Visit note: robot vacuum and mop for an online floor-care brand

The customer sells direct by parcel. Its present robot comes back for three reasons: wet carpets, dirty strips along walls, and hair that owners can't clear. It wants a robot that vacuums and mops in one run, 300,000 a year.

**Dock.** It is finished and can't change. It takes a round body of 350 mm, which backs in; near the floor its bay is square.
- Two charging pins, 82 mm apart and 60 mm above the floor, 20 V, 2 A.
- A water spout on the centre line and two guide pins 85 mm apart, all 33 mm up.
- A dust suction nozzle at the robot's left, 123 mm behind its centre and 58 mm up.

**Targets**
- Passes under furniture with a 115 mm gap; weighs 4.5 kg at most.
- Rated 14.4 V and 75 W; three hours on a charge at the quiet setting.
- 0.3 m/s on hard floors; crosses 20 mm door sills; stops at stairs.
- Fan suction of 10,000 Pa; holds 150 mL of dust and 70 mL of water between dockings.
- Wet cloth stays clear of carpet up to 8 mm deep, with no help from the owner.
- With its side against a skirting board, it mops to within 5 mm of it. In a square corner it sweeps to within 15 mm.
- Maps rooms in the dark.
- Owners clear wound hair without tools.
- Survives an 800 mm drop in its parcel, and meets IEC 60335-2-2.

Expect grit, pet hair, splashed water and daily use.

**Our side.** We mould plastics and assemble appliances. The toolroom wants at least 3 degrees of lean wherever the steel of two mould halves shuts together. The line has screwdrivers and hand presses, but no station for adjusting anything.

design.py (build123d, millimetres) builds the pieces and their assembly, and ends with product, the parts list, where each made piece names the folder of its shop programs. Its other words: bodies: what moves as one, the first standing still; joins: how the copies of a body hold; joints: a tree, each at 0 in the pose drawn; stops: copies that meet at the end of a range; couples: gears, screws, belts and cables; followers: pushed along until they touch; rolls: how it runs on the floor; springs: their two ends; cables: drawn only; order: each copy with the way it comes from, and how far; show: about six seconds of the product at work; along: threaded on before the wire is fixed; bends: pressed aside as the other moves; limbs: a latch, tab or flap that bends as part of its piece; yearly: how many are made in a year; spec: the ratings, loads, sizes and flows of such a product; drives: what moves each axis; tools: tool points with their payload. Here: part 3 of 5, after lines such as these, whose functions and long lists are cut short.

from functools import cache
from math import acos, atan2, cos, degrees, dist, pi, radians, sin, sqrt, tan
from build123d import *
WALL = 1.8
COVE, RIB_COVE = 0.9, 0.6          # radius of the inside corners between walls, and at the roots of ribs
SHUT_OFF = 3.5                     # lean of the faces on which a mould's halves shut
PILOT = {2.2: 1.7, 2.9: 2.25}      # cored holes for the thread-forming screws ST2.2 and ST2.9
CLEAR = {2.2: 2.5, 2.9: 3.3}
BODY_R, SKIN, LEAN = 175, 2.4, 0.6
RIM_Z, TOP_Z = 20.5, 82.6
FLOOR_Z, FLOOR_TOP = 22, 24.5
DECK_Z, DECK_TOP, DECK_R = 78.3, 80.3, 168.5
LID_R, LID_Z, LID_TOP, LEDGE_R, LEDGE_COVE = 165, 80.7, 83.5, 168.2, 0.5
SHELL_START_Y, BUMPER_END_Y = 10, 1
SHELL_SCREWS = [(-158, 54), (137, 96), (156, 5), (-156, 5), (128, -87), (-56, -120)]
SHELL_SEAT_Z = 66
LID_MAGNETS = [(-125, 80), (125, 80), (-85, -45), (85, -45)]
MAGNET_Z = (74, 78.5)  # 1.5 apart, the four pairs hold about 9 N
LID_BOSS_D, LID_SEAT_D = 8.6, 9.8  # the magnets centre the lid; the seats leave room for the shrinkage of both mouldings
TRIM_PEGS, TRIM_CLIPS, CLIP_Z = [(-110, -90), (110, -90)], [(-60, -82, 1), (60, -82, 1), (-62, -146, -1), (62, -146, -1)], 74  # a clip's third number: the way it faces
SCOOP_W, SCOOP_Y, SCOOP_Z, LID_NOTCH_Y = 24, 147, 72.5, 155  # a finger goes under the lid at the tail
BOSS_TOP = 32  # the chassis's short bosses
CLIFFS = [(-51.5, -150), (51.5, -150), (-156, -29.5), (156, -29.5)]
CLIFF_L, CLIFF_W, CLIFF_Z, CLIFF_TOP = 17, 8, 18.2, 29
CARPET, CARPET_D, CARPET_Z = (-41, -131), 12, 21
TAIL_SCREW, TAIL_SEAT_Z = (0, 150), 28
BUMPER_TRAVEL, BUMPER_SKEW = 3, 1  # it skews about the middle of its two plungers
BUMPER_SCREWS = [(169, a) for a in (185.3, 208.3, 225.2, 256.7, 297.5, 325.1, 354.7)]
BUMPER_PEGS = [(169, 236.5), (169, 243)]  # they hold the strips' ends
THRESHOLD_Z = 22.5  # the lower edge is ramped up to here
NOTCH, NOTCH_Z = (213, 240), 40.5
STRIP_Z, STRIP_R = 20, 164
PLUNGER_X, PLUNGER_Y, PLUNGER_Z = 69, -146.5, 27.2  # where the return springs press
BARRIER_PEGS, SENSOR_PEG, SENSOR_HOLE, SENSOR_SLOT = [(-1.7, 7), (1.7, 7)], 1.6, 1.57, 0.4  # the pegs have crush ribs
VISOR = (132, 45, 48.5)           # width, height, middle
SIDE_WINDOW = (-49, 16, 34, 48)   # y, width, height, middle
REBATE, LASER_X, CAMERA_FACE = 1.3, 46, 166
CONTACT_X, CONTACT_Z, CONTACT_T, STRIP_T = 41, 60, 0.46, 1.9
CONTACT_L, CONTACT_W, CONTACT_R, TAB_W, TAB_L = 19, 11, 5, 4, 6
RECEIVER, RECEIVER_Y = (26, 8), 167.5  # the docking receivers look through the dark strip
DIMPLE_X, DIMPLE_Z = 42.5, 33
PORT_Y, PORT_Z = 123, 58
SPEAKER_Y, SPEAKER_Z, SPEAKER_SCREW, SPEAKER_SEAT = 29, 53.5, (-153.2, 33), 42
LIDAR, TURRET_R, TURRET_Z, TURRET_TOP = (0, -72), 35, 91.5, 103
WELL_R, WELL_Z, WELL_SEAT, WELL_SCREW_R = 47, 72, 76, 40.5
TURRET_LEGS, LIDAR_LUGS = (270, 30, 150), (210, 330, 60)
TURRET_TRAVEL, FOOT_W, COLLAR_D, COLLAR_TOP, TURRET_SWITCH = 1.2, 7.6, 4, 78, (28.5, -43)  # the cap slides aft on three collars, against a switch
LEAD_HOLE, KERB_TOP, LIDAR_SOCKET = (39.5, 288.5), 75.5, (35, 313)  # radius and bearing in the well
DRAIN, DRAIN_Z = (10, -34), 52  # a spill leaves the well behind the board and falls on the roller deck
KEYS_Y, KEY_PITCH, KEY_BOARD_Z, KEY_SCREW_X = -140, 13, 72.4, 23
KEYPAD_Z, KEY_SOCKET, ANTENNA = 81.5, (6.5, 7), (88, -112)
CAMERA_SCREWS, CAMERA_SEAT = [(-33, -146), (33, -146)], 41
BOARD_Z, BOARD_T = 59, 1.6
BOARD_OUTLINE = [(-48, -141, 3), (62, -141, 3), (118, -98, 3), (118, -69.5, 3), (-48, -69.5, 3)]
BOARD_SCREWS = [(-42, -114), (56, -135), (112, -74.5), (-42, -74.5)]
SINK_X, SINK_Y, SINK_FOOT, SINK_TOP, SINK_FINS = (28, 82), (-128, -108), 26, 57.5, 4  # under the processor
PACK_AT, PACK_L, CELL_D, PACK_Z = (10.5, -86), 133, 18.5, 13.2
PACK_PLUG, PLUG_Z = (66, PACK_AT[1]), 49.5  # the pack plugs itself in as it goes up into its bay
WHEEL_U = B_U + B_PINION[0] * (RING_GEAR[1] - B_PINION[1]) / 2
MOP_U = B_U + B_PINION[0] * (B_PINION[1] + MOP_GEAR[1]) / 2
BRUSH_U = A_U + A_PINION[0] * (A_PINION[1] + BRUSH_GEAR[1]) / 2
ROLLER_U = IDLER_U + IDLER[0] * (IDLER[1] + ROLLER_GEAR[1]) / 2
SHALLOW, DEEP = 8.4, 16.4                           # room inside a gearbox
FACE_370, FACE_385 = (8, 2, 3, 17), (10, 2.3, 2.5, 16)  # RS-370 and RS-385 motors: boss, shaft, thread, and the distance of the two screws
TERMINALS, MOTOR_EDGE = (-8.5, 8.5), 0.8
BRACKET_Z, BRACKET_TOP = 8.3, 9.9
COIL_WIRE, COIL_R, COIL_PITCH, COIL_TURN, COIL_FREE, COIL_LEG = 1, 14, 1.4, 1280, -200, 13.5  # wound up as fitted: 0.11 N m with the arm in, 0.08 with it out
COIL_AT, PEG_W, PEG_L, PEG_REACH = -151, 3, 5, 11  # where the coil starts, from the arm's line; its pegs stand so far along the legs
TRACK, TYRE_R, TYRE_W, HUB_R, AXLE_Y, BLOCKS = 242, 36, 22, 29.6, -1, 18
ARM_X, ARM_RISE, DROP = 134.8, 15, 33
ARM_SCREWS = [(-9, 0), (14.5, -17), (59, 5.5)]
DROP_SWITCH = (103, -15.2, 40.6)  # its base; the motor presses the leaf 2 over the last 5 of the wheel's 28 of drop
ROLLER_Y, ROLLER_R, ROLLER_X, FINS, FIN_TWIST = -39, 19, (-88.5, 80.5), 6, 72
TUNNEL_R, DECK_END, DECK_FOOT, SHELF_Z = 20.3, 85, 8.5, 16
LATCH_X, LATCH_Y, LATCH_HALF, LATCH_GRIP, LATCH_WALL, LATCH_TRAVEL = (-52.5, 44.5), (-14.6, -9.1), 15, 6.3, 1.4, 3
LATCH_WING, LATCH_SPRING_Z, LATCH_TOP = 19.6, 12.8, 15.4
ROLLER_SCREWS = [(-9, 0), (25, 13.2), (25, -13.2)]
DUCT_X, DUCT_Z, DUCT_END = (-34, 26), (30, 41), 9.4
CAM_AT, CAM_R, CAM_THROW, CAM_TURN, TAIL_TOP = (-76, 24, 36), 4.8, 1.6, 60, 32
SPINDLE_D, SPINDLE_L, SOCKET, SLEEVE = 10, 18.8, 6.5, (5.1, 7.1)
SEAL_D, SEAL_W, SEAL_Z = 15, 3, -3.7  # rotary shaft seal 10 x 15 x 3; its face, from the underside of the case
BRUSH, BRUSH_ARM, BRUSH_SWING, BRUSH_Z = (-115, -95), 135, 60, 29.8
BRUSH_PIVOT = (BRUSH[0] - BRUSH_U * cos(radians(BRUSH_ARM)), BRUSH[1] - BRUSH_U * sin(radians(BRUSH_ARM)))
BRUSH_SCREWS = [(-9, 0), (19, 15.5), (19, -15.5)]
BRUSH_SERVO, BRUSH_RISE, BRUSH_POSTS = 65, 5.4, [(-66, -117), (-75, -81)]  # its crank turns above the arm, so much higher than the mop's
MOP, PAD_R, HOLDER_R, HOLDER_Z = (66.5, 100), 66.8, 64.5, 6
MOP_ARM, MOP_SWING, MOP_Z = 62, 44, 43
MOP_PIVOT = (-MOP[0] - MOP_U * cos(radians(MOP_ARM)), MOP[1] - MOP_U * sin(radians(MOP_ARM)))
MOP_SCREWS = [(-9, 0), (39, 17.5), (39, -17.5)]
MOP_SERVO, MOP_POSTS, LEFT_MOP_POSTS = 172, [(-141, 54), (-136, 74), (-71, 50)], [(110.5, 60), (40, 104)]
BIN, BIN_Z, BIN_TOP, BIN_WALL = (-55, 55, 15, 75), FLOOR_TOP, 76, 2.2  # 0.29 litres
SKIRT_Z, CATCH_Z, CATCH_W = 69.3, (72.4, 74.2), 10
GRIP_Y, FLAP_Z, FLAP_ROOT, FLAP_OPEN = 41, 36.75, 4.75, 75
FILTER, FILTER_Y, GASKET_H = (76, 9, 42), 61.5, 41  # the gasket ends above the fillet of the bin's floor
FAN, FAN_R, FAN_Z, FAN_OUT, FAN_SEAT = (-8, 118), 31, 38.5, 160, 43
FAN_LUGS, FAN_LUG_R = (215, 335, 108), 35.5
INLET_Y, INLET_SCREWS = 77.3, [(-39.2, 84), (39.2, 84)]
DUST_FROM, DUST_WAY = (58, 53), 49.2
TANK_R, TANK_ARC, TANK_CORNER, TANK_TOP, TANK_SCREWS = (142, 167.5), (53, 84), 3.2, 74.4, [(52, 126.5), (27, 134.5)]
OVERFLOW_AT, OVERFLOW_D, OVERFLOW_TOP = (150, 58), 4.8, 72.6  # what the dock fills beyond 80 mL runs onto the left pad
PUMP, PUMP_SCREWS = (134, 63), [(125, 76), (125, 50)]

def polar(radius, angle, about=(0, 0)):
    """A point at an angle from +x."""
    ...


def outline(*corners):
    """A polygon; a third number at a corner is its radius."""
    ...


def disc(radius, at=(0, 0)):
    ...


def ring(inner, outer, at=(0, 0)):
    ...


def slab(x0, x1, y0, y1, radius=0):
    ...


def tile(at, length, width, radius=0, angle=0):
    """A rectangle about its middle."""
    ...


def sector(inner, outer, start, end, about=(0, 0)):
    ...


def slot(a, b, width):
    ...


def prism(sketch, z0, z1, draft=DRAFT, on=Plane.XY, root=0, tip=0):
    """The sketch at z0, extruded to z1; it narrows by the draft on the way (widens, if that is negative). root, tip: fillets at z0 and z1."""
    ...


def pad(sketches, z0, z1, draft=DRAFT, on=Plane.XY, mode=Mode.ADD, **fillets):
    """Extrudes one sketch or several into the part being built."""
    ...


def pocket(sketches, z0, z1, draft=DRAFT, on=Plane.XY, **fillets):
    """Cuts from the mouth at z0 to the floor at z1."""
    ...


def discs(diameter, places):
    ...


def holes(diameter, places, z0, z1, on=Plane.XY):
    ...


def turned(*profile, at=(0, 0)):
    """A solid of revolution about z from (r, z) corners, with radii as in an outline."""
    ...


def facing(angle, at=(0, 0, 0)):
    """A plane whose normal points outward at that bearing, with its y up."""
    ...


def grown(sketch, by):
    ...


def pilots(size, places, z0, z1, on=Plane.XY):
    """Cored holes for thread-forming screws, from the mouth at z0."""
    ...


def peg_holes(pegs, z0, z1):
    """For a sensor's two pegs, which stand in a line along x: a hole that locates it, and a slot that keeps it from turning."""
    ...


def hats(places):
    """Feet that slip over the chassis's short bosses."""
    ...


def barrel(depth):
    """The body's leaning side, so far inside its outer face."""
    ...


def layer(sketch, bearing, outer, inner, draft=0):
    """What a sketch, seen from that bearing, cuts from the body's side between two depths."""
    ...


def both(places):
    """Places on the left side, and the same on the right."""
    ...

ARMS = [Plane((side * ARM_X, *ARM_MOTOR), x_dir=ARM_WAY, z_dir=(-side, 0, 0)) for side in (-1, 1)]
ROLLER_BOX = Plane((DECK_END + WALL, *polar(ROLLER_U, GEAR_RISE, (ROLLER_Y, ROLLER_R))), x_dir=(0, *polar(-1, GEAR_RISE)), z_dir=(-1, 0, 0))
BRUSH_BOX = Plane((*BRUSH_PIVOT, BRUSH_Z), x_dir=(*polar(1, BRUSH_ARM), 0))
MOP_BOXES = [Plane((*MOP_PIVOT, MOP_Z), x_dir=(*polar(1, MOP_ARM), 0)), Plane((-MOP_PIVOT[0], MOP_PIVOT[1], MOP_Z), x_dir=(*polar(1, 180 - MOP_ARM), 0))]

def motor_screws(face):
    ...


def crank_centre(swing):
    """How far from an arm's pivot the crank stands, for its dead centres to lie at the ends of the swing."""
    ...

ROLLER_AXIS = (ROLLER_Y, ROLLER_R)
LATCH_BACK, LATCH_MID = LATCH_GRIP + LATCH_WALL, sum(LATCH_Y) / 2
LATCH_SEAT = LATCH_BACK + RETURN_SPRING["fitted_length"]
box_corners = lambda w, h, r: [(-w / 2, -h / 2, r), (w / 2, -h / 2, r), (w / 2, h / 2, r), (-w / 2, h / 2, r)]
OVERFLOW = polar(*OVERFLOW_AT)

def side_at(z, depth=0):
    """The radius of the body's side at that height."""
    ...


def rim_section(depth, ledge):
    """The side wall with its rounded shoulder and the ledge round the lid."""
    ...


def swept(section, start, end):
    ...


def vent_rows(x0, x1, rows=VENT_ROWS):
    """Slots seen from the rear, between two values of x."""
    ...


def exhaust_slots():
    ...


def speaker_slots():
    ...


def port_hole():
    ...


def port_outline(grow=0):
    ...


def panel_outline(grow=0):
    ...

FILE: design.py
WELL_SCREWS = [polar(WELL_SCREW_R, a, LIDAR) for a in TURRET_LEGS + LIDAR_LUGS]
TURRET_SCREWS, LIDAR_SCREWS = WELL_SCREWS[:3], WELL_SCREWS[3:]
SWITCH_PEGS = [(TURRET_SWITCH[0] + x, TURRET_SWITCH[1]) for x in (-1.7, 1.7)]
KEYS = [(k * KEY_PITCH, KEYS_Y) for k in (-1, 0, 1)]
KEY_SCREWS = both([(KEY_SCREW_X, KEYS_Y)])


def scoop(grow=0):
    return slab(-SCOOP_W / 2 - grow, SCOOP_W / 2 + grow, SCOOP_Y - grow, LEDGE_R - 0.6 + grow, 4 + grow)


def lead_hole(grow=0):
    """The lidar's plug goes up through it as the shell comes down."""
    return tile(polar(*LEAD_HOLE, LIDAR), 16 + 2 * grow, 7 + 2 * grow, 1 + grow, LEAD_HOLE[1] + 90)


def make_upper_shell():
    start = degrees(atan2(SHELL_START_Y, BODY_R))
    skirt = [(166.2, -7), (168.4, -7), (168.4, 4.6), (171.7, 10), (173.4, 11.4), (172.4, 13.8), (166.2, 7)]
    with BuildPart() as part:
        add(swept(rim_section(SKIN, DECK_Z), start, 180 - start))
        pad(disc(DECK_R), DECK_Z, DECK_TOP, 0)
        fillet(part.edges().filter_by(GeomType.CIRCLE).sort_by_distance((0, LEDGE_R, DECK_TOP))[0], LEDGE_COVE)
        pad([outline(*[(side * x, y) for x, y in skirt]) for side in (-1, 1)], DECK_TOP, FLOOR_TOP, 0.5)
        pad(sector(163.5, 165, 243, 352) + sector(163.5, 165, 188, 226), DECK_Z, DECK_Z - 5, root=RIB_COVE)
        pad([slab(x - 0.7, x + 0.7, -22, 60) for x in (-62, 62)] + [slab(-100, 100, -21, -19.6)], DECK_Z, DECK_Z - 4, root=RIB_COVE)
        pad(slab(BIN[0] - 2.6, BIN[1] + 2.6, BIN[2] - 2.6, BIN[3] + 2.6, 9), DECK_Z, DECK_Z - 5, root=COVE)
        pocket(slab(BIN[0] - 1, BIN[1] + 1, BIN[2] - 1, BIN[3] + 1, 7.4), DECK_TOP, DECK_Z - 5)
        pad(disc(WELL_R + WALL, LIDAR), DECK_Z, WELL_Z - 2, root=COVE, tip=COVE + WALL)
        pocket(disc(WELL_R, LIDAR), DECK_TOP, WELL_Z, tip=COVE)
        pad(discs(5, LIDAR_SCREWS) + discs(6.2, TURRET_SCREWS), WELL_Z, WELL_SEAT)
        pad(discs(COLLAR_D, TURRET_SCREWS), WELL_SEAT, COLLAR_TOP, 0)
        pilots(2.2, LIDAR_SCREWS, WELL_SEAT, WELL_Z - 2)
        pilots(2.2, TURRET_SCREWS, COLLAR_TOP, WELL_Z - 0.8)
        peg_holes(SWITCH_PEGS, WELL_Z - 1.3, WELL_Z)
        pad(lead_hole(1.2), WELL_Z, KERB_TOP)
        pocket(lead_hole(), KERB_TOP, WELL_Z - 2, 0.5)
        pad(disc(3.2, DRAIN), WELL_Z - 2, DRAIN_Z, 0.5)
        pocket(disc(1.9, DRAIN), DRAIN_Z, WELL_Z, 0.5)
        pad(discs(6.2, SHELL_SCREWS), DECK_Z, SHELL_SEAT_Z)
        pilots(2.9, SHELL_SCREWS, SHELL_SEAT_Z, DECK_Z - 0.5)
        pad(discs(5, KEY_SCREWS), DECK_Z, KEY_BOARD_Z + BOARD_T)
        pilots(2.2, KEY_SCREWS, KEY_BOARD_Z + BOARD_T, DECK_TOP)
        holes(4.4, KEYS, DECK_Z, DECK_TOP)
        holes(3, TRIM_PEGS, DECK_Z, DECK_TOP)
        pad([tile((x, y - way * 0.4), 9.6, 5.1, 1) for x, y, way in TRIM_CLIPS], DECK_Z, CLIP_Z)
        pocket([tile((x, y - way * 0.4), 6.6, 2.1) for x, y, way in TRIM_CLIPS], CLIP_Z, DECK_TOP, 0.5)
        pad(discs(LID_SEAT_D + 3, LID_MAGNETS), DECK_Z, 76.8)
        pad(discs(9, LID_MAGNETS), DECK_Z, MAGNET_Z[0] - 1.5)
        holes(LID_SEAT_D, LID_MAGNETS, DECK_TOP, MAGNET_Z[1])
        pocket(discs(6.2, LID_MAGNETS), MAGNET_Z[1], MAGNET_Z[0])
        pocket(panel_outline(), 150, 180, 0, facing(90))
        pad(scoop(WALL), DECK_Z, SCOOP_Z - WALL, root=COVE, tip=COVE + WALL)
        pocket(scoop(), DECK_TOP, SCOOP_Z, tip=COVE)
        add(exhaust_slots() + speaker_slots() + [port_hole()], mode=Mode.SUBTRACT)
        add([layer(row, 90, -1, 0.9) for row in vent_rows(-134, -101) + vent_rows(64, 100)], mode=Mode.SUBTRACT)
        add(layer(port_outline(), 0, -1, REBATE), mode=Mode.SUBTRACT)
    return part.part


def make_port_flap():
    """Sucked open by the dock when it empties the bin; bonded along its top."""
    with BuildPart() as part:
        add(layer(port_outline(-0.5), 0, 0, REBATE))
    return part.part


def contact_frame(side):
    """On the face of a charging contact, looking outward."""
    bearing = 90 - side * degrees(atan2(CONTACT_X, sqrt(side_at(CONTACT_Z) ** 2 - CONTACT_X ** 2)))
    return facing(bearing, (*polar(side_at(CONTACT_Z) - 0.15, bearing), CONTACT_Z))


def tab_slots():
    return [prism(tile((side * (CONTACT_X - 0.4), CONTACT_Z + up * (CONTACT_W / 2 + 0.7)), TAB_W + 1.6, 1.2), 180, 160, 0, facing(90)) for side in (-1, 1) for up in (-1, 1)]


def strip_outline(grow=0):
    return tile((0, CONTACT_Z), 108 + 2 * grow, 17 + 2 * grow, 8.4 + grow)


def dimples(grow):
    """The two sockets for the dock's guide pins, and the one round the refill valve."""
    ovals = [(tile((x, DIMPLE_Z), 21 + grow, 12 + grow, 5.9 + grow / 2), 169.4) for x in (-DIMPLE_X, DIMPLE_X)] + [(disc(8 + grow / 2, (0, DIMPLE_Z)), 175)]
    return [prism(oval, y + 1.5 - grow, y - 2.6 - grow, 38, facing(90)) + prism(oval, y + 1.5 - grow, 180, 0, facing(90)) for oval, y in ovals]


def make_rear_panel():
    with BuildPart() as part:
        add(layer(panel_outline(-0.2), 90, 0, SKIN))
        add(layer(panel_outline(2.5) & slab(-70, 70, FLOOR_TOP + 0.5, 80), 90, SKIN, SKIN + 1.5) - prism(tile((0, 42), 108, 54, 4) + slab(45, 70, 15, 63), 95, 180, 0, facing(90)))  # lap behind the shell
        add(layer(strip_outline(1.2), 90, SKIN - 0.2, SKIN + 1.2))
        add([d & barrel(0.5) for d in dimples(WALL)])
        pad(disc(5.2, (0, DIMPLE_Z)), 171, 167, on=facing(90))
        pad(tile((0, CONTACT_Z), RECEIVER[0] + 3, RECEIVER[1] + 3, 2.5), 171.2, RECEIVER_Y, on=facing(90))
        pocket(tile((0, CONTACT_Z), *RECEIVER, 1), RECEIVER_Y, 175, 0.5, facing(90))
        add(dimples(0) + tab_slots() + [layer(strip_outline(), 90, -1, STRIP_T)], mode=Mode.SUBTRACT)
        holes(7.08, [(0, DIMPLE_Z)], 160, 171, facing(90))  # refill valve
        holes(4, [(0, DIMPLE_Z)], 171, 176, facing(90))
    return part.part


def make_contact_strip():
    with BuildPart() as part:
        add(layer(strip_outline(-0.1), 90, 0, STRIP_T))
        for side in (-1, 1):
            add(prism(tile((-side * CONTACT_X, CONTACT_Z), CONTACT_L + 0.4, CONTACT_W + 0.6, CONTACT_W / 2 - 0.4), 160, 180, 0, facing(90))
                & prism(tile((0, 0), 30, 20), -CONTACT_T, 4, 0, contact_frame(side)), mode=Mode.SUBTRACT)
        add(tab_slots(), mode=Mode.SUBTRACT)
    return part.part


@cache
def make_contact():
    """Its face on z = 0; two tabs go back through the panel."""
    t, edge = CONTACT_T, CONTACT_W / 2
    with BuildPart() as part:
        pad(tile((0, 0), CONTACT_L, CONTACT_W, CONTACT_R), -t, 0, 0)
        for up in (-1, 1):
            bend = sector(t, 2 * t, 45 - up * 45, 135 - up * 45, (up * edge, -2 * t))
            pad(bend + slab(*sorted((up * (edge + t), up * (edge + 2 * t))), -TAB_L, -2 * t), -TAB_W / 2, TAB_W / 2, 0, Plane.YZ)
    return part.part


def top_plate(front):
    """The lid or the front trim: part of a disc with a rounded edge, cut round the turret."""
    half = slab(-180, 180, -180, LIDAR[1] - 0.25) if front else slab(-180, 180, LIDAR[1] + 0.25, 180)
    add(turned((0, LID_Z), (LID_R - 1.5, LID_Z), (LID_R - 1.45, DECK_TOP), (LID_R, DECK_TOP), (LID_R - 0.05, LID_TOP, 1.2), (0, LID_TOP)))
    pad(ring(60, 61.2) + ring(112, 113.2) - slab(-60, 60, 10, 80) - disc(WELL_R + 2, LIDAR), LID_Z, DECK_TOP, 0)
    pad(half - disc(TURRET_R + 3, LIDAR), 70, 90, 0, mode=Mode.INTERSECT)


def make_lid():
    with BuildPart() as part:
        top_plate(False)
        pocket(slab(1 - SCOOP_W / 2, SCOOP_W / 2 - 1, LID_NOTCH_Y, 180, 4), LID_TOP, DECK_TOP)
        pad(discs(LID_BOSS_D, LID_MAGNETS), LID_Z, MAGNET_Z[1])
        holes(6.08, LID_MAGNETS, MAGNET_Z[1], MAGNET_Z[1] + 3)
    return part.part


def make_front_trim():
    with BuildPart() as part:
        top_plate(True)
        pocket(tile((0, KEYS_Y), 41.4, 9.4, 4.6), LID_Z, LID_TOP, 0)
        pocket(tile((0, KEYS_Y), 45.4, 13.4, 6.2), LID_Z, KEYPAD_Z, 0)
        pad(discs(2.8, TRIM_PEGS), LID_Z, DECK_Z - 0.5, 0.5)
        clip = [(0.57, DECK_TOP), (0.5, CLIP_Z + 0.05), (1.2, CLIP_Z - 0.5), (1.2, CLIP_Z - 0.8), (0.3, CLIP_Z - 2), (-0.45, CLIP_Z - 2), (-0.57, DECK_TOP)]
        for x, y, way in TRIM_CLIPS:
            pad(slab(x - 4, x + 4, *sorted((y - 2 * way, y + 9.7 * way))) & disc(LID_R - 0.7), LID_Z, DECK_TOP, 0)
            add(prism(outline(*[(y + way * a, z) for a, z in clip]), x - 4, x + 4, 0, Plane.YZ) & prism(tile((x, y), 6, 8), DECK_TOP, CLIP_Z - 2))
    return part.part


def make_keypad():
    with BuildPart() as part:
        pad(tile((0, KEYS_Y), 45, 13, 6), DECK_TOP, KEYPAD_Z, 0)
        pad(tile((0, KEYS_Y), 41, 9, 4.4), KEYPAD_Z, LID_TOP + 0.2, 2)
        pocket([tile(at, 10.5, 6.6, 3) for at in KEYS], DECK_TOP, LID_TOP - 1.1, 2)
        pocket([tile((side * KEY_PITCH / 2, KEYS_Y), 0.8, 12) for side in (-1, 1)], LID_TOP + 0.2, LID_TOP - 0.2, 0)
        pad(discs(3.2, KEYS), LID_TOP - 1.1, KEY_BOARD_Z + BOARD_T + 5.4)  # plungers, over the tact switches
    return part.part


def turret_windows():
    return prism(Compound([sector(30, 36.2, a + 3.5, a + 116.5) for a in TURRET_LEGS]), WELL_SEAT, TURRET_Z, 3)


def make_turret_cap():
    """About the lidar's axis."""
    feet = [polar(WELL_SCREW_R, a) for a in TURRET_LEGS]
    slots = lambda width: [slot(foot, polar(TURRET_TRAVEL, 270, foot), width) for foot in feet]
    lean = (TURRET_TOP - WELL_SEAT) * tan(radians(1))
    with BuildPart() as part:
        add(turned((TURRET_R + lean, WELL_SEAT), (TURRET_R, TURRET_TOP, 1.2), (32.6, TURRET_TOP), (32.6, TURRET_TOP - 1), (0, TURRET_TOP - 1), (0, TURRET_TOP - 2.8),
                   (TURRET_R - 2.4, TURRET_TOP - 2.8, COVE), (TURRET_R + lean - 2.5, WELL_SEAT)))
        add(turret_windows(), mode=Mode.SUBTRACT)
        pad([slot(polar(TURRET_R, a), foot, 4) for a, foot in zip(TURRET_LEGS, feet)] + slots(FOOT_W), WELL_SEAT, WELL_SEAT + WALL, 0)
        pocket(slots(COLLAR_D + 0.2), WELL_SEAT, WELL_SEAT + WALL, 0)
        pocket(disc(2), TURRET_TOP - 1, TURRET_TOP - 1.6, 0)  # for the scar of the disc's gate
    return part.part


def make_turret_disc():
    with BuildPart() as part:
        pad(disc(32.5), 0, 1.1, 0)
    return part.part


# ---------------------------------------------------------------- bumper

STRIP_SEAT = FLOOR_TOP - 1.3  # under the heads of the strip's screws


def screw_level(bearing):
    return NOTCH_Z - STRIP_Z if NOTCH[0] < bearing < NOTCH[1] else 0


def visor_outline(grow=0):
    return tile((0, VISOR[2]), VISOR[0] + 2 * grow, VISOR[1] + 2 * grow, 7 + grow)


def side_outline(grow=0):
    y, width, height, z = SIDE_WINDOW
    return tile((-y, z), width + 2 * grow, height + 2 * grow, width / 2 + grow - 0.1)


def notch(grow=0):
    """The gap through which the side brush swings out, as a drafted block."""
    return prism(grown(outline(*[polar(r, a) for r, a in ((150, NOTCH[0] - 0.6), (190, NOTCH[0] - 0.6), (190, NOTCH[1] + 0.6), (150, NOTCH[1] + 0.6))]), grow + 0.001),
                 STRIP_Z - 1, NOTCH_Z + grow, 6)


def make_bumper():
    end = degrees(atan2(BUMPER_END_Y, BODY_R))
    with BuildPart() as part:
        add(swept(rim_section(SKIN, DECK_TOP + 0.2), 180 - end, 360 + end))
        add(turned((BODY_R - 1.4, RIM_Z), (BODY_R + 0.7, RIM_Z), (BODY_R + 0.7, THRESHOLD_Z + 1)), mode=Mode.SUBTRACT)
        for radius, bearing in BUMPER_SCREWS + BUMPER_PEGS:  # bosses for the strips
            foot = STRIP_SEAT + 1.5 + screw_level(bearing)
            pad(disc(2.55, polar(radius, bearing)), foot + 7, foot)
            pad(tile(polar(radius + 2.9, bearing), 2.6, 2.4, angle=bearing), foot + (3.3 if bearing == BUMPER_SCREWS[3][1] else 7), foot)
            pocket(disc(1.2 if (radius, bearing) in BUMPER_PEGS else PILOT[2.2] / 2 + 0.025, polar(radius, bearing)), foot, foot + 5.8, 0.5)
        add([notch(), layer(visor_outline(), 270, -1, REBATE), layer(side_outline(), 180, -1, REBATE)], mode=Mode.SUBTRACT)
        add([layer(visor_outline(-2), 270, -1, SKIN + 0.1), layer(side_outline(-2), 180, -1, SKIN + 0.1)], mode=Mode.SUBTRACT)
    return part.part


STRIP_OUTER, STRIP_FLAT, STRIP_END = BODY_R - SKIN - 0.3, BODY_R - SKIN - 0.8, degrees(atan2(BUMPER_END_Y, BODY_R))


def strip_bosses(screws, peg):
    up = screw_level(peg[1])
    pad(disc(2.1, polar(*peg)), STRIP_Z + up, STRIP_SEAT + 1.5 + up)
    pad(disc(1.24, polar(*peg)), STRIP_SEAT + 1.5 + up, STRIP_SEAT + 6 + up, 0.5)
    for radius, bearing in screws:
        up = screw_level(bearing)
        pad(disc(3.6, polar(radius, bearing)) & disc(STRIP_OUTER - 0.4), STRIP_Z + up, STRIP_SEAT + 1.5 + up)
        pocket(disc(2.3, polar(radius, bearing)), STRIP_Z + up, STRIP_SEAT + up)
        holes(CLEAR[2.2], [polar(radius, bearing)], STRIP_Z + up, STRIP_SEAT + 2 + up)


def strip_edges(start, end, cliffs):
    """A bevel along a strip's lower edge for sills, a flat for the scar of its gate, mitred ends, and notches for the cliff sensors."""
    pad(slab(-STRIP_FLAT, BODY_R, -STRIP_FLAT, BODY_R), STRIP_Z, FLOOR_Z, 0, mode=Mode.INTERSECT)
    add(swept(outline((STRIP_OUTER - 2, STRIP_Z), (STRIP_OUTER + 0.1, STRIP_Z), (STRIP_OUTER + 0.1, STRIP_Z + 0.65)), start, end), mode=Mode.SUBTRACT)
    pocket([outline(*[(side * x, y) for x, y in ((STRIP_R - 1, -7), (STRIP_OUTER, 2), (STRIP_R - 1, 2))]) for side in (-1, 1)], STRIP_Z, FLOOR_Z, 0)
    pocket([tile((x, y - BUMPER_TRAVEL / 2), CLIFF_L + 10, CLIFF_W + 6.6, 3, degrees(atan2(y, x)) + 90) for x, y in cliffs], STRIP_Z, FLOOR_Z, 0)


def make_long_strip():
    """Screwed on from below, it traps the bumper on the chassis."""
    with BuildPart() as part:
        pad(sector(STRIP_R, STRIP_OUTER, NOTCH[1] + 1.4, 360 + STRIP_END) + [slab(x - 5, x + 5, PLUNGER_Y - 6, PLUNGER_Y + 0.5) for x in (-PLUNGER_X, PLUNGER_X)], STRIP_Z, FLOOR_Z - 0.2, 0)
        strip_edges(NOTCH[1], 362, CLIFFS[:2] + CLIFFS[3:])
        strip_bosses(BUMPER_SCREWS[3:], BUMPER_PEGS[1])
        for x in (-PLUNGER_X, PLUNGER_X):  # plungers for the springs, with a flag for the light barrier
            pad(slab(x - 3, x + 3, PLUNGER_Y - 2, PLUNGER_Y), FLOOR_Z - 0.2, 31, 0.5)
            pad(slab(x - 0.9, x + 0.9, PLUNGER_Y - 1.9, PLUNGER_Y - 0.1), 31, 38, 0.5)
    return part.part


def make_short_strip():
    """It frames the side brush's notch."""
    with BuildPart() as part:
        pad(sector(STRIP_R, STRIP_OUTER, 180 - STRIP_END, NOTCH[0]), STRIP_Z, FLOOR_Z - 0.2, 0)
        strip_edges(178, NOTCH[0] - 2, CLIFFS[2:3])
        add(notch(WALL) & prism(sector(166.4, STRIP_OUTER, 200, 250), STRIP_Z, 50, 0.6))
        add(notch(), mode=Mode.SUBTRACT)
        pocket(slot(BRUSH_PIVOT, polar(BUMPER_TRAVEL, 270, BRUSH_PIVOT), 33), NOTCH_Z - 1, 50, 0)  # clears the arm's bracket
        strip_bosses(BUMPER_SCREWS[:3], BUMPER_PEGS[0])
    return part.part


VISOR_BAYS = [tile((side * 49, VISOR[2]), 23, 35, 4) for side in (-1, 1)] + [tile((0, VISOR[2]), 64, 35.6, 4.6)]


def make_visor():
    with BuildPart() as part:
        add(layer(visor_outline(-0.15), 270, 0, REBATE))
        add([layer(grown(bay, 1.4), 270, 0.5, 3.2) for bay in VISOR_BAYS])
        add([layer(bay, 270, -1, 1.8) for bay in VISOR_BAYS], mode=Mode.SUBTRACT)
        pocket([tile((0, VISOR[2]), 52, 32, 5)] + [tile((side * LASER_X, VISOR[2] + 3.5), 7, 12, 3) for side in (-1, 1)], 150, 180, 0, facing(270))
    return part.part


def make_side_window():
    y, z = -SIDE_WINDOW[0], SIDE_WINDOW[3]
    with BuildPart() as part:
        add(layer(side_outline(-0.15), 180, 0, REBATE))
        add(prism(tile((y, z), 11, 22, 2.5), 169, 161.5, 0.6, facing(180)) & barrel(0.6))  # socket for the wall sensor
        pocket(tile((y, z), 8.15, 19.15, 1), 161.5, 165, 0.5, facing(180))
    return part.part


# ---------------------------------------------------------------- air and water

def bin_windows():
    """Inlet, outlet and emptying port, each with the way that its slide leaves."""
    return [(prism(slab(*DUCT_X, *DUCT_Z, 3), 15, -BIN[2] - 3.4, 0, facing(270)), "-Y"), (prism(slab(-31, 31, 31, 66, 2), 105, BIN[3] - 3.4, 0, facing(90)), "+Y"),
            (prism(tile((DUST_FROM[1] + 0.5, PORT_Z + 1), 19, 13, 2), 85, BIN[1] - 3.4, 0, facing(0)), "+X")]


def catch_windows():
    """In the front and the rear wall, above the lid's seal."""
    window = slab(-CATCH_W / 2 - 0.5, CATCH_W / 2 + 0.5, *CATCH_Z)
    return [prism(window, 15, -BIN[2] - 3.4, 0, facing(270)), prism(window, 105, BIN[3] - 3.4, 0, facing(90))]


def bin_plan(inset, corner=None):
    return slab(BIN[0] + inset, BIN[1] - inset, BIN[2] + inset, BIN[3] - inset, corner or 6.5 - inset)


def make_bin():
    with BuildPart() as part:
        pad(bin_plan(0), BIN_TOP, BIN_Z, 0.5)
        fillet(part.edges().group_by(Axis.Z)[0], 3)  # leads it in between the seals
        pocket(bin_plan(BIN_WALL), BIN_TOP, BIN_Z + BIN_WALL, 0.5, tip=BIN_WALL / 2)
        for side in (-1, 1):  # grooves for the filter
            x = FILTER[0] / 2
            groove = ((x - 2.5, FILTER_Y - 2), (x + 2, FILTER_Y - 2), (x + 2, BIN[3] - 1.2), (x, BIN[3] - 1.2), (x, FILTER_Y), (x - 2.5, FILTER_Y))
            pad(outline(*[(side * a, b) for a, b in groove]), BIN_Z + BIN_WALL, 66, 0.5)
            fillet([edge for edge in part.edges(Select.NEW) if side * edge.center().X > x + 1.5 or edge.center().Y < FILTER_Y - 1.9], RIB_COVE)  # on the filter's side the corners stay square
        add([window for window, _ in bin_windows()] + catch_windows(), mode=Mode.SUBTRACT)
    return part.part


def make_bin_lid():
    wells, top = [tile((side * 15, GRIP_Y), 24, 30, 6) for side in (-1, 1)], BIN_TOP + BIN_WALL
    with BuildPart() as part:
        pad(bin_plan(0), BIN_TOP, top, 0)
        pad(bin_plan(5.1, 2.8), BIN_TOP, SKIRT_Z, 0.5, root=COVE)  # the skirt carries the seal and holds the filter down
        pocket(bin_plan(6.7, 1.2), SKIRT_Z, BIN_TOP, tip=COVE)
        low, high = CATCH_Z
        for wall, inward in ((BIN[2], 1), (BIN[3], -1)):  # catches with square backs: they carry the bin, and let go when its walls are spread
            barb = [(5.6, low + 0.1), (2.3, low + 0.1), (1.45, low + 1.1), (1.45, high), (5.6, high)]
            pad(outline(*[(wall + inward * a, z) for a, z in barb]), -CATCH_W / 2, CATCH_W / 2, 0, Plane.YZ)
            pocket(tile((0, wall + inward * 3.25), CATCH_W + 0.4, 3.7), BIN_TOP - COVE, top, -SHUT_OFF)
        pad([grown(well, 2) for well in wells], BIN_TOP, BIN_TOP - 12, root=COVE, tip=COVE + 2)  # finger wells
        pocket(wells, top, BIN_TOP - 10, tip=COVE)
        pocket(disc(1.6, (0, GRIP_Y)), top, top - 0.6, 0)  # for the scar of the grip's gate
    return part.part


def make_bin_grip():
    """It overhangs both finger wells by 7."""
    with BuildPart() as part:
        pad(tile((0, 0), 20, 38, 3), 0, WALL, 0)
    return part.part


def inlet_window():
    return prism(slab(-31.5, 31.5, INLET_Y - 2.6, INLET_Y + 5.2), FLOOR_TOP, 66, SHUT_OFF)


def make_inlet_duct():
    """A hood on the chassis floor, from the filter to the eye of the fan."""
    def hood(inset):
        run = outline((-28 + inset, INLET_Y + 3), (12 - inset, INLET_Y + 3), (12 - inset, 138 - inset, 19 - inset), (-28 + inset, 138 - inset, 19 - inset))
        inside = COVE if inset else 0  # the outside keeps its square edges, as lands for the two seals
        return [prism(slab(-35 + inset, 35 - inset, INLET_Y + inset, 87.2 - inset, 1.5 * inside), FLOOR_TOP, 70 - inset, 0.5, tip=inside), prism(run, FLOOR_TOP, FAN_Z - 2 - inset, tip=inside)]

    with BuildPart() as part:
        add(hood(0))
        hats(INLET_SCREWS)
        add(prism(slab(-1.2, 1.2, 135, 148), FLOOR_TOP, FAN_Z - 2) - prism(slab(-3, 3, 143.8, 150), FLOOR_TOP, TAIL_SEAT_Z + 2, SHUT_OFF))
        pad(disc(3.2, TAIL_SCREW), TAIL_SEAT_Z + 2, FAN_Z - 0.4)
        pilots(2.9, [TAIL_SCREW], TAIL_SEAT_Z + 2, FAN_Z)
        add(hood(WALL), mode=Mode.SUBTRACT)
        add(inlet_window(), mode=Mode.SUBTRACT)
        holes(26, [FAN], FAN_Z - 4, FAN_Z)
    return part.part


FAN_NOZZLE = facing(FAN_OUT, (*polar(12, FAN_OUT - 90, FAN), FAN_Z + 10.5))
DUST_LINE = facing(DUST_WAY, (*DUST_FROM, PORT_Z + 1))


def make_exhaust_duct():
    """A funnel from the fan's nozzle to the grille, about the nozzle's axis."""
    with BuildPart() as part:
        pad(tile((0, 0), 25.2, 20.2, 3.6), 31, 37, -0.6)
        pad(tile((0, 0), 25.32, 20.32, 3.66), 37, 115, -2.6)
        pocket(tile((0, 0), 21.92, 16.92, 2), 31, 37, -0.6)
        pocket(tile((0, 0), 22.05, 17.05, 2.06), 37, 115, -2.6)
        add(FAN_NOZZLE.to_local_coords(barrel(SKIN + 0.5)), mode=Mode.INTERSECT)
    return part.part


def make_dust_duct():
    """From the bin's flap to the port in the shell, about its own axis."""
    with BuildPart() as part:
        pad(tile((0, 0), 20.4, 21, 4.6), -20, 105, -0.6)
        pocket(tile((0, 0), 17.2, 17.8, 3), -20, 105, -0.6)
        add(DUST_LINE.to_local_coords(barrel(SKIN) & Pos(BIN[1] + 3.1, 0, 0) * Solid.make_box(150, 180, 90)), mode=Mode.INTERSECT)
    return part.part


def tank_plan(inset):
    turn = degrees(inset / TANK_R[0])
    plan = sector(TANK_R[0] + inset, TANK_R[1] - inset, TANK_ARC[0] + turn, TANK_ARC[1] - turn)
    return plan.fillet_2d(TANK_CORNER - inset, plan.vertices())


TANK_INLET, TANK_OUTLET = (*polar(160, TANK_ARC[1]), 57), (*polar(154, TANK_ARC[0]), 29.5)
BREATHER = polar(154, 68)

def make_tank():
    with BuildPart() as part:
        pad(tank_plan(0), TANK_TOP, FLOOR_TOP, 0.5, tip=COVE + 1.5)
        for (x, y, z), way in ((TANK_INLET, -1), (TANK_OUTLET, 1)):  # hose nipples
            pad(disc(1.9, (y, z)), x - 3 * way, x + 7 * way, 0.6, Plane.YZ)
            pocket(disc(1, (y, z)), x + 7 * way, x - 5 * way, 0.5, Plane.YZ)
        pocket(tank_plan(1.5), TANK_TOP, FLOOR_TOP + 1.5, 0.5, tip=COVE)
        pad(disc(OVERFLOW_D / 2 + 1.4, OVERFLOW), FLOOR_TOP + 1.5, OVERFLOW_TOP, 0.5, root=COVE)  # standpipe
        pocket(disc(OVERFLOW_D / 2, OVERFLOW), FLOOR_TOP, OVERFLOW_TOP, 0.5)
    return part.part


def make_tank_lid():
    with BuildPart() as part:
        pad(tank_plan(0) + [slot(at, polar(TANK_R[0] + 5, degrees(atan2(at[1], at[0]))), 7) for at in TANK_SCREWS], TANK_TOP, TANK_TOP + 1.6, 0)
        holes(CLEAR[2.2], TANK_SCREWS, TANK_TOP, TANK_TOP + 2)
        pad(tank_plan(1.6) - tank_plan(2.8), TANK_TOP, TANK_TOP - 2, 0)
        holes(1.2, [BREATHER], TANK_TOP, TANK_TOP + 2)
    return part.part


# ---------------------------------------------------------------- boards

def make_main_board():
    with BuildPart() as part:
        pad(outline(*BOARD_OUTLINE), 0, BOARD_T, 0)
        holes(2.7, BOARD_SCREWS, 0, BOARD_T)
    return part.part


def sink_section():
    """(y, z): a base under the board, and fins that stand on the chassis."""
    pitch, root = (SINK_Y[1] - SINK_Y[0] - 2) / (SINK_FINS - 1), SINK_TOP - 3
    fins = [(SINK_Y[0] + k * pitch + y, z) for k in range(SINK_FINS) for y, z in ((0, root), (0, SINK_FOOT), (2, SINK_FOOT), (2, root))]
    return [(SINK_Y[0], SINK_TOP), *fins[1:-1], (SINK_Y[1], SINK_TOP)]


def make_heat_sink():
    with BuildPart() as part:
        pad(outline(*sink_section()), *SINK_X, 0, Plane.YZ)
    return part.part


KEY_BOARD = box_corners(54, 21, 2)


def make_key_board():
    with BuildPart() as part:
        pad(outline(*KEY_BOARD), 0, BOARD_T, 0)
        holes(2.7, both([(KEY_SCREW_X, 0)]), 0, BOARD_T)
    return part.part


# ---------------------------------------------------------------- bought parts

@cache
def pan_screw(d, length, head_d, head_h, point):
    """A pan-head screw with a cross recess; it bears on z = 0."""
    tip = [(0.1 * d, -length), (d / 2, point - length)] if point > 1 else [(d / 2 - point, -length), (d / 2, point - length)]
    with BuildPart() as part:
        add(turned((0, -length), *tip, (d / 2, 0), (head_d / 2, 0), (head_d / 2, 0.5 * head_h), (0.44 * head_d, 0.8 * head_h), (0.3 * head_d, head_h), (0, head_h)))
        pocket(tile((0, 0), 0.52 * head_d, 0.12 * head_d) + tile((0, 0), 0.12 * head_d, 0.52 * head_d), head_h, 0.35 * head_h, 0)
    return part.part


def make_small_screw():
    return pan_screw(2.2, 6.5, 4.2, 1.83, 1.76)


def make_large_screw():
    return pan_screw(2.9, 9.5, 5.5, 2.41, 2.32)


def make_motor_screw():
    return pan_screw(3, 5, 5.6, 2.4, 0.36)


def make_roller_motor_screw():
    return pan_screw(2.5, 5, 5, 2.1, 0.3)


def make_servo_screw():
    return pan_screw(1.6, 3, 3.2, 1.3, 0.19)


@cache
def dowel(d, length):
    """A steel pin or a disc magnet, with broken edges."""
    edge = 0.15 if length == 3 else d / 10
    with BuildPart() as part:
        add(turned((0, 0), (d / 2 - edge, 0), (d / 2, edge), (d / 2, length - edge), (d / 2 - edge, length), (0, length)))
    return part.part


@cache
def sleeve(bore, outside, width):
    with BuildPart() as part:
        pad(ring(bore / 2, outside / 2), 0, width, 0)
    return part.part


def inner_ring(bore, outside, width):
    return sleeve(bore, bore + 0.32 * (outside - bore), width)


def outer_ring(bore, outside, width):
    return sleeve(bore + 0.32 * (outside - bore) + 0.1, outside, width)


@cache
def make_drag_seal():
    """Its garter spring faces up, toward the gears."""
    shaft = SPINDLE_D / 2
    with BuildPart() as part:
        add(turned((SEAL_D / 2 + 0.08, 0), (SEAL_D / 2 + 0.08, SEAL_W), (6.9, SEAL_W), (6.9, 1), (6.3, 1), (6.3, 2.8), (shaft + 0.3, 2.8), (shaft - 0.15, 2.3), (shaft + 0.8, 0.9), (shaft + 0.8, 0)))
    return part.part


@cache
def motor_can(d, length, face=FACE_370, encoder=False):
    """A brushed motor: its face on z = 0, its shaft toward -z."""
    boss, bore = face[0] / 2, face[1] / 2 + 0.03
    with BuildPart() as part:
        add(turned((bore, -1.5), (boss, -1.5), (boss, 0), (d / 2, 0, MOTOR_EDGE), (d / 2, length, 0.5), (3.2, length), (3.2, length + 0.9), (bore, length + 0.9)))
        holes(face[2], motor_screws(face), 0, 4)
        pad([tile((0, y), 2, 0.5) for y in TERMINALS], length, length + 1.8, 0)
        if encoder:
            pad(ring(1.2, 11.5), length + 0.8, length + 1.8, 0)
            pad(tile((-9, 0), 3, 9), length + 1.8, length + 3.9, 0)  # six-way socket
    return part.part


@cache
def motor_rotor(length, face=FACE_370, encoder=False):
    with BuildPart() as part:
        pad(disc(face[1] / 2), -10, length + (2.3 if encoder else 0.8), 0)
        if encoder:
            pad(disc(6.5), length + 2.3, length + 3.8, 0)  # eight-pole magnet
    return part.part


@cache
def make_servo():
    """An N20 gear motor: its front on z = 0, its shaft toward +z."""
    with BuildPart() as part:
        pad(tile((0, 0), 12, 10), 0, -1.5, 0)
        pad(tile((0, 0), 12, 10), -8, -9, 0)
        pad(discs(2, [(4.9, -3.9), (-4.9, 3.9)]), -1.5, -8, 0)
        pad(disc(2.9, (-1.8, -1.8)), -8, -5, 0)
        pad(disc(2), 0, 0.8, 0)
        holes(3.06, [(0, 0)], -2, 1)
        holes(1.6, [(-4.5, 0), (4.5, 0)], -2, 1)
        pad(disc(6) & tile((0, 0), 13, 10), -9, -24, 0)
        pad(disc(2.5), -24, -25, 0)
        pad([tile((x, 0), 2, 1.8) for x in (-4, 4)], -24, -24.6, 0)  # terminals, bent flat
    return part.part


@cache
def make_servo_shaft():
    with BuildPart() as part:
        pad(disc(1.5), -4.5, 10, 0)
        pocket(slab(-2, 2, 1, 3), 1, 10, 0)
        pad(disc(3.7), -4.5, -1.7, 0)
    return part.part


def make_lidar():
    lugs = [polar(WELL_SCREW_R, a) for a in LIDAR_LUGS]
    with BuildPart() as part:
        add(turned((0, WELL_Z + 0.5), (31.5, WELL_Z + 0.5), (31.5, 84, 1), (6.05, 84), (6.05, 77), (0, 77)))
        pad(slot((0, 25), (0, 35), 19), WELL_Z + 0.5, 80.5, 0)  # pod of its spin motor
        pad(tile(polar(LIDAR_SOCKET[0] - 1.5, LIDAR_SOCKET[1]), 8, 10, angle=LIDAR_SOCKET[1]), WELL_Z + 0.5, WELL_SEAT, 0)  # its socket, open upward
        pad([slot(polar(30, a), lug, 6.5) for a, lug in zip(LIDAR_LUGS, lugs)], WELL_SEAT, WELL_SEAT + WALL, 0)
        holes(CLEAR[2.2], lugs, WELL_SEAT, WELL_SEAT + WALL)
    return part.part


def make_lidar_head():
    with BuildPart() as part:
        add(turned((0, 77.05), (6, 77.05), (6, 84.5), (31, 84.5), (31, 99, 2), (0, 99)))
        holes(5.5, [(-8, 88), (8, 88)], 27, 33, facing(270))  # laser and receiver
    return part.part


def make_fan():
    nozzle, lugs = facing(FAN_OUT, (*polar(12, FAN_OUT - 90), FAN_Z + 10.5)), [polar(FAN_LUG_R, a) for a in FAN_LUGS]
    with BuildPart() as part:
        add(turned((0, FAN_Z), (FAN_R, FAN_Z, 3), (FAN_R, FAN_Z + 21, 3), (17, FAN_Z + 21), (17, 74, 1.5), (0, 74)))
        pad(tile((0, 0), 22, 17, 2), 0, 36.5, 0, nozzle)
        pad([slot(polar(29, a), lug, 6.5) for a, lug in zip(FAN_LUGS, lugs)], FAN_SEAT, FAN_SEAT + WALL, 0)
        holes(CLEAR[2.2], lugs, FAN_SEAT, FAN_SEAT + WALL)
        holes(2 * FAN_R - 4, [(0, 0)], FAN_Z + 1.5, FAN_Z + 19)
        pocket(tile((0, 0), 19, 14, 1), 0, 37, 0, nozzle)
        holes(24, [(0, 0)], FAN_Z, FAN_Z + 2)
        holes(4.06, [(0, 0)], FAN_Z + 18, 71)
    return part.part


def make_impeller():
    with BuildPart() as part:
        pad(disc(23), FAN_Z + 11, FAN_Z + 12, 0)
        pad([tile(polar(15.5, a), 14, 0.8, angle=a + 40) for a in range(0, 360, 40)], FAN_Z + 3, FAN_Z + 11, 0)
        pad(disc(2), FAN_Z + 7, 70.95, 0)
    return part.part


def make_camera():
    """Camera, lamp and two line lasers on one bracket."""
    with BuildPart() as part:
        pad(tile((0, VISOR[2]), 50, 30, 4.4), 159, CAMERA_FACE, 0, facing(270))
        pad(tile((0, 52), 102, 22, 2), 150.5, 159, 0, facing(270))
        pad([tile((side * LASER_X, 52), 8, 13, 3) for side in (-1, 1)], 158, 160.5, 0, facing(270))
        pad([slot(at, (at[0], -152), 7) for at in CAMERA_SCREWS], CAMERA_SEAT, CAMERA_SEAT + WALL, 0)
        holes(CLEAR[2.2], CAMERA_SCREWS, CAMERA_SEAT, CAMERA_SEAT + WALL)
        holes(6, [(0, 47)], CAMERA_FACE - 1.5, CAMERA_FACE, facing(270))
        holes(4, [(x, z) for x in (-10, 10) for z in (40, 47)] + [(0, 40)], CAMERA_FACE - 1, CAMERA_FACE, facing(270))
        pocket(tile((0, 57.5), 7, 7, 1), CAMERA_FACE - 1, CAMERA_FACE, 0, facing(270))
    return part.part


def make_camera_lamp():
    with BuildPart() as part:
        pad(tile((0, 57.5), 7, 7, 1), CAMERA_FACE - 1, CAMERA_FACE + 0.2, 0, facing(270))
    return part.part


def sprung_barbs(half, root, catch):
    """Two tabs in a bought part's sides, at y = -half and half, that catch over a wall at that height."""
    for side in (-1, 1):
        pocket(tile((0, side * (half - 0.75)), 4.4, 1.5), root, catch + 3, 0)
        tab = [(half - 0.7, root), (half, root), (half, catch), (half + 0.6, catch), (half + 0.6, catch + 0.3), (half - 0.1, catch + 1.6), (half - 0.7, catch + 1.6)]
        pad(outline(*[(side * y, z) for y, z in tab]), -1.7, 1.7, 0, Plane.YZ)


@cache
def make_cliff_sensor():
    with BuildPart() as part:
        pad(tile((0, 0), CLIFF_L, CLIFF_W, CLIFF_W / 2 - 0.4), 1, 11.5, 0)
        pad(tile((0, 0), CLIFF_L + 2.4, 4), FLOOR_Z - CLIFF_Z - 1, FLOOR_Z - CLIFF_Z, 0)  # flange, under the chassis
        pad(tile((0, 0), 8, 4), 11.5, 14, 0)  # socket
        holes(6, [(-4, 0), (4, 0)], 1, 4)
        sprung_barbs(CLIFF_W / 2, 4.5, CLIFF_TOP - CLIFF_Z + 0.05)
    return part.part


@cache
def make_cliff_lens():
    with BuildPart() as part:
        pad(tile((0, 0), CLIFF_L, CLIFF_W, CLIFF_W / 2 - 0.4), 0, 1, 0)
        pocket(tile((0, 0), 0.8, CLIFF_W), 0, 0.4, 0)
        add([turned((0, -0.7), (1.4, -0.5), (2.6, 0), (2.6, 3.5), (0, 3.5), at=(x, 0)) for x in (-4, 4)])
    return part.part


def make_carpet_sensor():
    with BuildPart() as part:
        add(turned((0, 0), (CARPET_D / 2, 0), (CARPET_D / 2, 10), (2.5, 10), (2.5, 12), (0, 12)))
        pad(disc(CARPET_D / 2 + 1.5), 0, FLOOR_Z - CARPET_Z, 0)  # flange, between the bottom cover and the chassis
    return part.part


@cache
def make_lift_sensor():
    """It looks down at the top of a mop's spindle."""
    with BuildPart() as part:
        add(turned((0, -1.6), (2.3, -1.6), (2.5, -1.3), (2.5, 0), (3.6, 0), (3.6, 1), (0, 1)))
        pad(tile((0, 0), 3, 5.4), 1, 4, 0)  # socket
    return part.part


def make_dock_receiver():
    """Two infrared receivers with a blind between them."""
    width, height = RECEIVER
    with BuildPart() as part:
        pad(tile((0, CONTACT_Z), width + 0.04, height + 0.04, 1), RECEIVER_Y, 171.5, 0, facing(90))
        pad(tile((0, CONTACT_Z), width + 2, height + 2, 1), RECEIVER_Y - 1.2, RECEIVER_Y, 0, facing(90))
        pad(tile((0, CONTACT_Z), 8, 4), RECEIVER_Y - 3.6, RECEIVER_Y - 1.2, 0, facing(90))  # socket
        holes(5, [(x, CONTACT_Z) for x in (-7, 7)], 169.5, 171.5, facing(90))
    return part.part


def make_turret_switch():
    with BuildPart() as part:
        pad(tile(TURRET_SWITCH, 6, 3.4), WELL_Z, COLLAR_TOP + 0.4, 0)
        pad(discs(SENSOR_PEG, SWITCH_PEGS), WELL_Z, WELL_Z - 1.2, 0)
    return part.part


def make_turret_lever():
    """The leaf that holds the cap forward with 0.2 N, and 1.3 N at the end of its travel."""
    (x, y), (foot_x, foot_y) = TURRET_SWITCH, TURRET_SCREWS[1]
    root, tip = y - 1.7, foot_y + FOOT_W / 2 - 0.2
    with BuildPart() as part:
        pad(outline((x - 3, root), (x - 2, root), (foot_x, tip + 0.2), (foot_x, tip), (x - 2.04, root - 0.2), (x - 3, root - 0.2)), WELL_SEAT + 0.1, COLLAR_TOP, 0)
    return part.part


def make_wall_sensor():
    with BuildPart() as part:
        pad(tile((-SIDE_WINDOW[0], SIDE_WINDOW[3]), 8, 19, 1), 156, 165, 0, facing(180))
        holes(4, [(-SIDE_WINDOW[0], SIDE_WINDOW[3] + z) for z in (-4.5, 4.5)], 164, 165, facing(180))
    return part.part


@cache
def make_drop_switch():
    with BuildPart() as part:
        pad(tile((0, 0), 12.8, 5.8), 0, 10, 0)
        pad(tile((-1.5, 0), 1.6, 2.8), 10, 10.7, 0)
    return part.part


@cache
def make_switch_lever():
    """The leaf that the wheel's motor presses when the wheel hangs."""
    with BuildPart() as part:
        pad(outline((-6, 10), (-4.5, 10), (6, 13.2), (6, 13.35), (-4.52, 10.15), (-6, 10.15)), -1.8, 1.8, 0, Plane.XZ)
    return part.part


@cache
def make_light_barrier():
    with BuildPart() as part:
        pad(slab(-4.5, 4.5, 0.8, 9.4) - slab(-1.3, 1.3, 0, 3.6), 0, 6, 0)
        pad(discs(SENSOR_PEG, BARRIER_PEGS), 0, -1.6, 0)
    return part.part


def make_antenna():
    with BuildPart() as part:
        pad(tile(ANTENNA, 34, 10, 1, 37), DECK_Z - 0.4, DECK_Z, 0)
    return part.part


def make_speaker():
    with BuildPart() as part:
        pad(tile((-SPEAKER_Y, SPEAKER_Z), 22, 25, 3), 157.5, 165, 0, facing(180))
        holes(18, [(-SPEAKER_Y, SPEAKER_Z)], 164, 165, facing(180))
        pad(slot(SPEAKER_SCREW, (-159, SPEAKER_SCREW[1]), 6), SPEAKER_SEAT, SPEAKER_SEAT + WALL, 0)
        holes(CLEAR[2.2], [SPEAKER_SCREW], SPEAKER_SEAT, SPEAKER_SEAT + WALL)
    return part.part


PUMP_PORTS = [(PUMP[0] - 14, PUMP[1] + 5), (PUMP[0] - 14, PUMP[1] - 5), (PUMP[0] - 7, PUMP[1] - 5)]


def make_pump():
    x, y = PUMP
    with BuildPart() as part:
        pad(slab(x - 18, x - 3, y - 9, y + 9, 2), 26, 44, 0)
        pad(disc(7.8, (y, 35)), x - 3, x + 17, 0, Plane.YZ)
        pad([slot(at, (at[0], y), 7) for at in PUMP_SCREWS], BOSS_TOP, BOSS_TOP + 2, 0)
        holes(CLEAR[2.9], PUMP_SCREWS, BOSS_TOP, BOSS_TOP + 2)
        pad(discs(3.6, PUMP_PORTS), 44, 50, 0)
        holes(1.6, PUMP_PORTS, 42, 50)
    return part.part


def make_refill_valve():
    y = TANK_INLET[1]
    with BuildPart() as part:
        pad(disc(3.5, (0, DIMPLE_Z)), y - 3, 171, 0, facing(90))
        pad(disc(1.8, (y, DIMPLE_Z)), 0, -9, 0, Plane.YZ)
        holes(2.4, [(0, DIMPLE_Z)], y - 1, 171, facing(90))
        holes(1.8, [(y, DIMPLE_Z)], 0, -9, Plane.YZ)
    return part.part


def make_overflow_valve():
    """A duckbill: it lets water down and keeps the standpipe shut when the robot is carried."""
    r = OVERFLOW_D / 2 + 0.05
    with BuildPart() as part:
        add(turned((0, -2.3), (0.6, -2.3), (2.2, -0.7), (r + 0.8, -0.7), (r + 0.8, 0), (r, 0), (r, 4), (1.5, 4), (1.5, -0.6), (0, -2)))
    return part.part


def make_heat_pad():
    with BuildPart() as part:
        pad(slab(SINK_X[0] + 2, SINK_X[0] + 32, *SINK_Y), SINK_TOP, BOARD_Z + 0.4, 0)
    return part.part


def make_vent():
    """Lets air through and keeps the water in when the robot is turned over."""
    with BuildPart() as part:
        pad(disc(4), 0, 0.3, 0)
    return part.part


def make_filter():
    width, depth, height = FILTER
    pleats = [(-width / 2 + 1 + (width - 2) * k / 24, 1 + (depth - 2.6) * (k % 2)) for k in range(25)]
    with BuildPart() as part:
        pad(slab(-width / 2 + 0.1, width / 2 - 0.1, 0.1, depth), 0, height, 0)
        pocket(slab(-width / 2 + 4, width / 2 - 4, 4, height - 4), -depth, 0, 0, Plane.XZ)
        pad(outline(*pleats, *[(x, y + 0.8) for x, y in reversed(pleats)]), 1, height - 1, 0)
    return part.part


def make_battery():
    """Eight 18650 cells, four in series and two in parallel, wrapped with their protection board."""
    r = CELL_D / 2
    with BuildPart() as part:
        pad(tile((0, CELL_D), CELL_D + 8, CELL_D + 8) + discs(CELL_D, [(y, CELL_D + z) for y in (-r + 0.05, r - 0.05) for z in (-r, r - 0.1)]), -PACK_L / 2, PACK_L / 2, 0, Plane.YZ)
        pad(tile((PACK_PLUG[0] - PACK_AT[0], 0), 14, 7), CELL_D, PLUG_Z - PACK_Z, 0)  # contacts
    return part.part


def make_battery_socket():
    with BuildPart() as part:
        pad(tile((0, 0), 18, 8), 0, 1, 0)
        pad(tile((0, 0), 14, 7, 0.6), 1, 5, 0)
        sprung_barbs(3.5, 0.4, 3.25)
    return part.part


# ---------------------------------------------------------------- places

UNDER = Rot(180, 0, 0)
ALONG_X, ALONG_Y = Rot(0, 90, 0), Rot(-90, 0, 0)
RIGHT_ARM, LEFT_ARM, ROLLER_DRIVE, BRUSH_DRIVE, RIGHT_MOP, LEFT_MOP = BOXES = [plane.location for plane in (*ARMS, ROLLER_BOX, BRUSH_BOX, *MOP_BOXES)]
WHEELS = [arm * Pos(WHEEL_U, 0, ARM_X - TRACK / 2) * UNDER for arm in BOXES[:2]]
LIFTS = [BRUSH_DRIVE * Pos(BRUSH_U, 0, 0.2 - SHALLOW), *[mop * Pos(MOP_U, 0, 0.2 - DEEP) for mop in BOXES[4:]]]  # the underside of each lift gear
SWINGS = {"brush": (BRUSH_PIVOT, BRUSH_Z + BRUSH_RISE, BRUSH_ARM, BRUSH_SERVO, BRUSH_SWING), "mop": (MOP_PIVOT, MOP_Z, MOP_ARM, MOP_SERVO, MOP_SWING)}
SERVOS = [Pos(*polar(crank_centre(swing), way, pivot), z) * Rot(0, 0, way + 90) for pivot, z, _, way, swing in SWINGS.values()]
CRANKS = [servo * Rot(0, 0, 180 - swing / 2) for servo, (*_, swing) in zip(SERVOS, SWINGS.values())]
COILS = [Pos(*pivot, z + BRACKET_TOP + COIL_WIRE / 2 + 0.25) * Rot(0, 0, arm + COIL_AT) for pivot, z, arm, *_ in SWINGS.values()]
SERVO_FACES = [servo * Pos(0, 0, BRACKET_TOP) * UNDER for servo in SERVOS] + [Plane(CAM_AT, x_dir=(0, 1, 0), z_dir=(1, 0, 0)).location]
SERVO_SHAFTS = [crank * Pos(0, 0, BRACKET_TOP) * UNDER for crank in CRANKS] + [SERVO_FACES[2] * Rot(0, 0, CAM_TURN)]
PADS = [Pos(side * MOP[0], MOP[1]) * Rot(0, 0, 90 + side * (90 - MOP_ARM)) for side in (-1, 1)]
ROLLER_TURN = 8
ROLLER = Pos(ROLLER_X[0], *ROLLER_AXIS) * Rot(ROLLER_TURN, 0, 0) * ALONG_X
ROLLER_END = ROLLER_DRIVE * Pos(ROLLER_U, 0, WALL + DECK_END - ROLLER_X[1]) * UNDER
BRUSH_HUB = Pos(*BRUSH)
SWITCHES = [Plane((side * DROP_SWITCH[0], *DROP_SWITCH[1:]), x_dir=(0, 0, 1), z_dir=(0, -1, 0)).location for side in (-1, 1)]
LATCH_SPRINGS = [((x - side * LATCH_BACK, LATCH_MID, LATCH_SPRING_Z), (x - side * LATCH_SEAT, LATCH_MID, LATCH_SPRING_Z)) for x, side in zip(LATCH_X, (-1, 1))]
INLET_FLAP = facing(90, (sum(DUCT_X) / 2, BIN[2] + BIN_WALL + (BIN_TOP - FLAP_Z) * tan(radians(0.5)), FLAP_Z)).location * Rot(-0.5, 0, 0)
SENSORS = [Pos(*at, CLIFF_Z) * Rot(0, 0, degrees(atan2(at[1], at[0])) + 90) for at in CLIFFS]
CASE_SCREWS = [ARM_SCREWS, [(u, -v) for u, v in ARM_SCREWS], ROLLER_SCREWS, BRUSH_SCREWS, MOP_SCREWS, MOP_SCREWS]
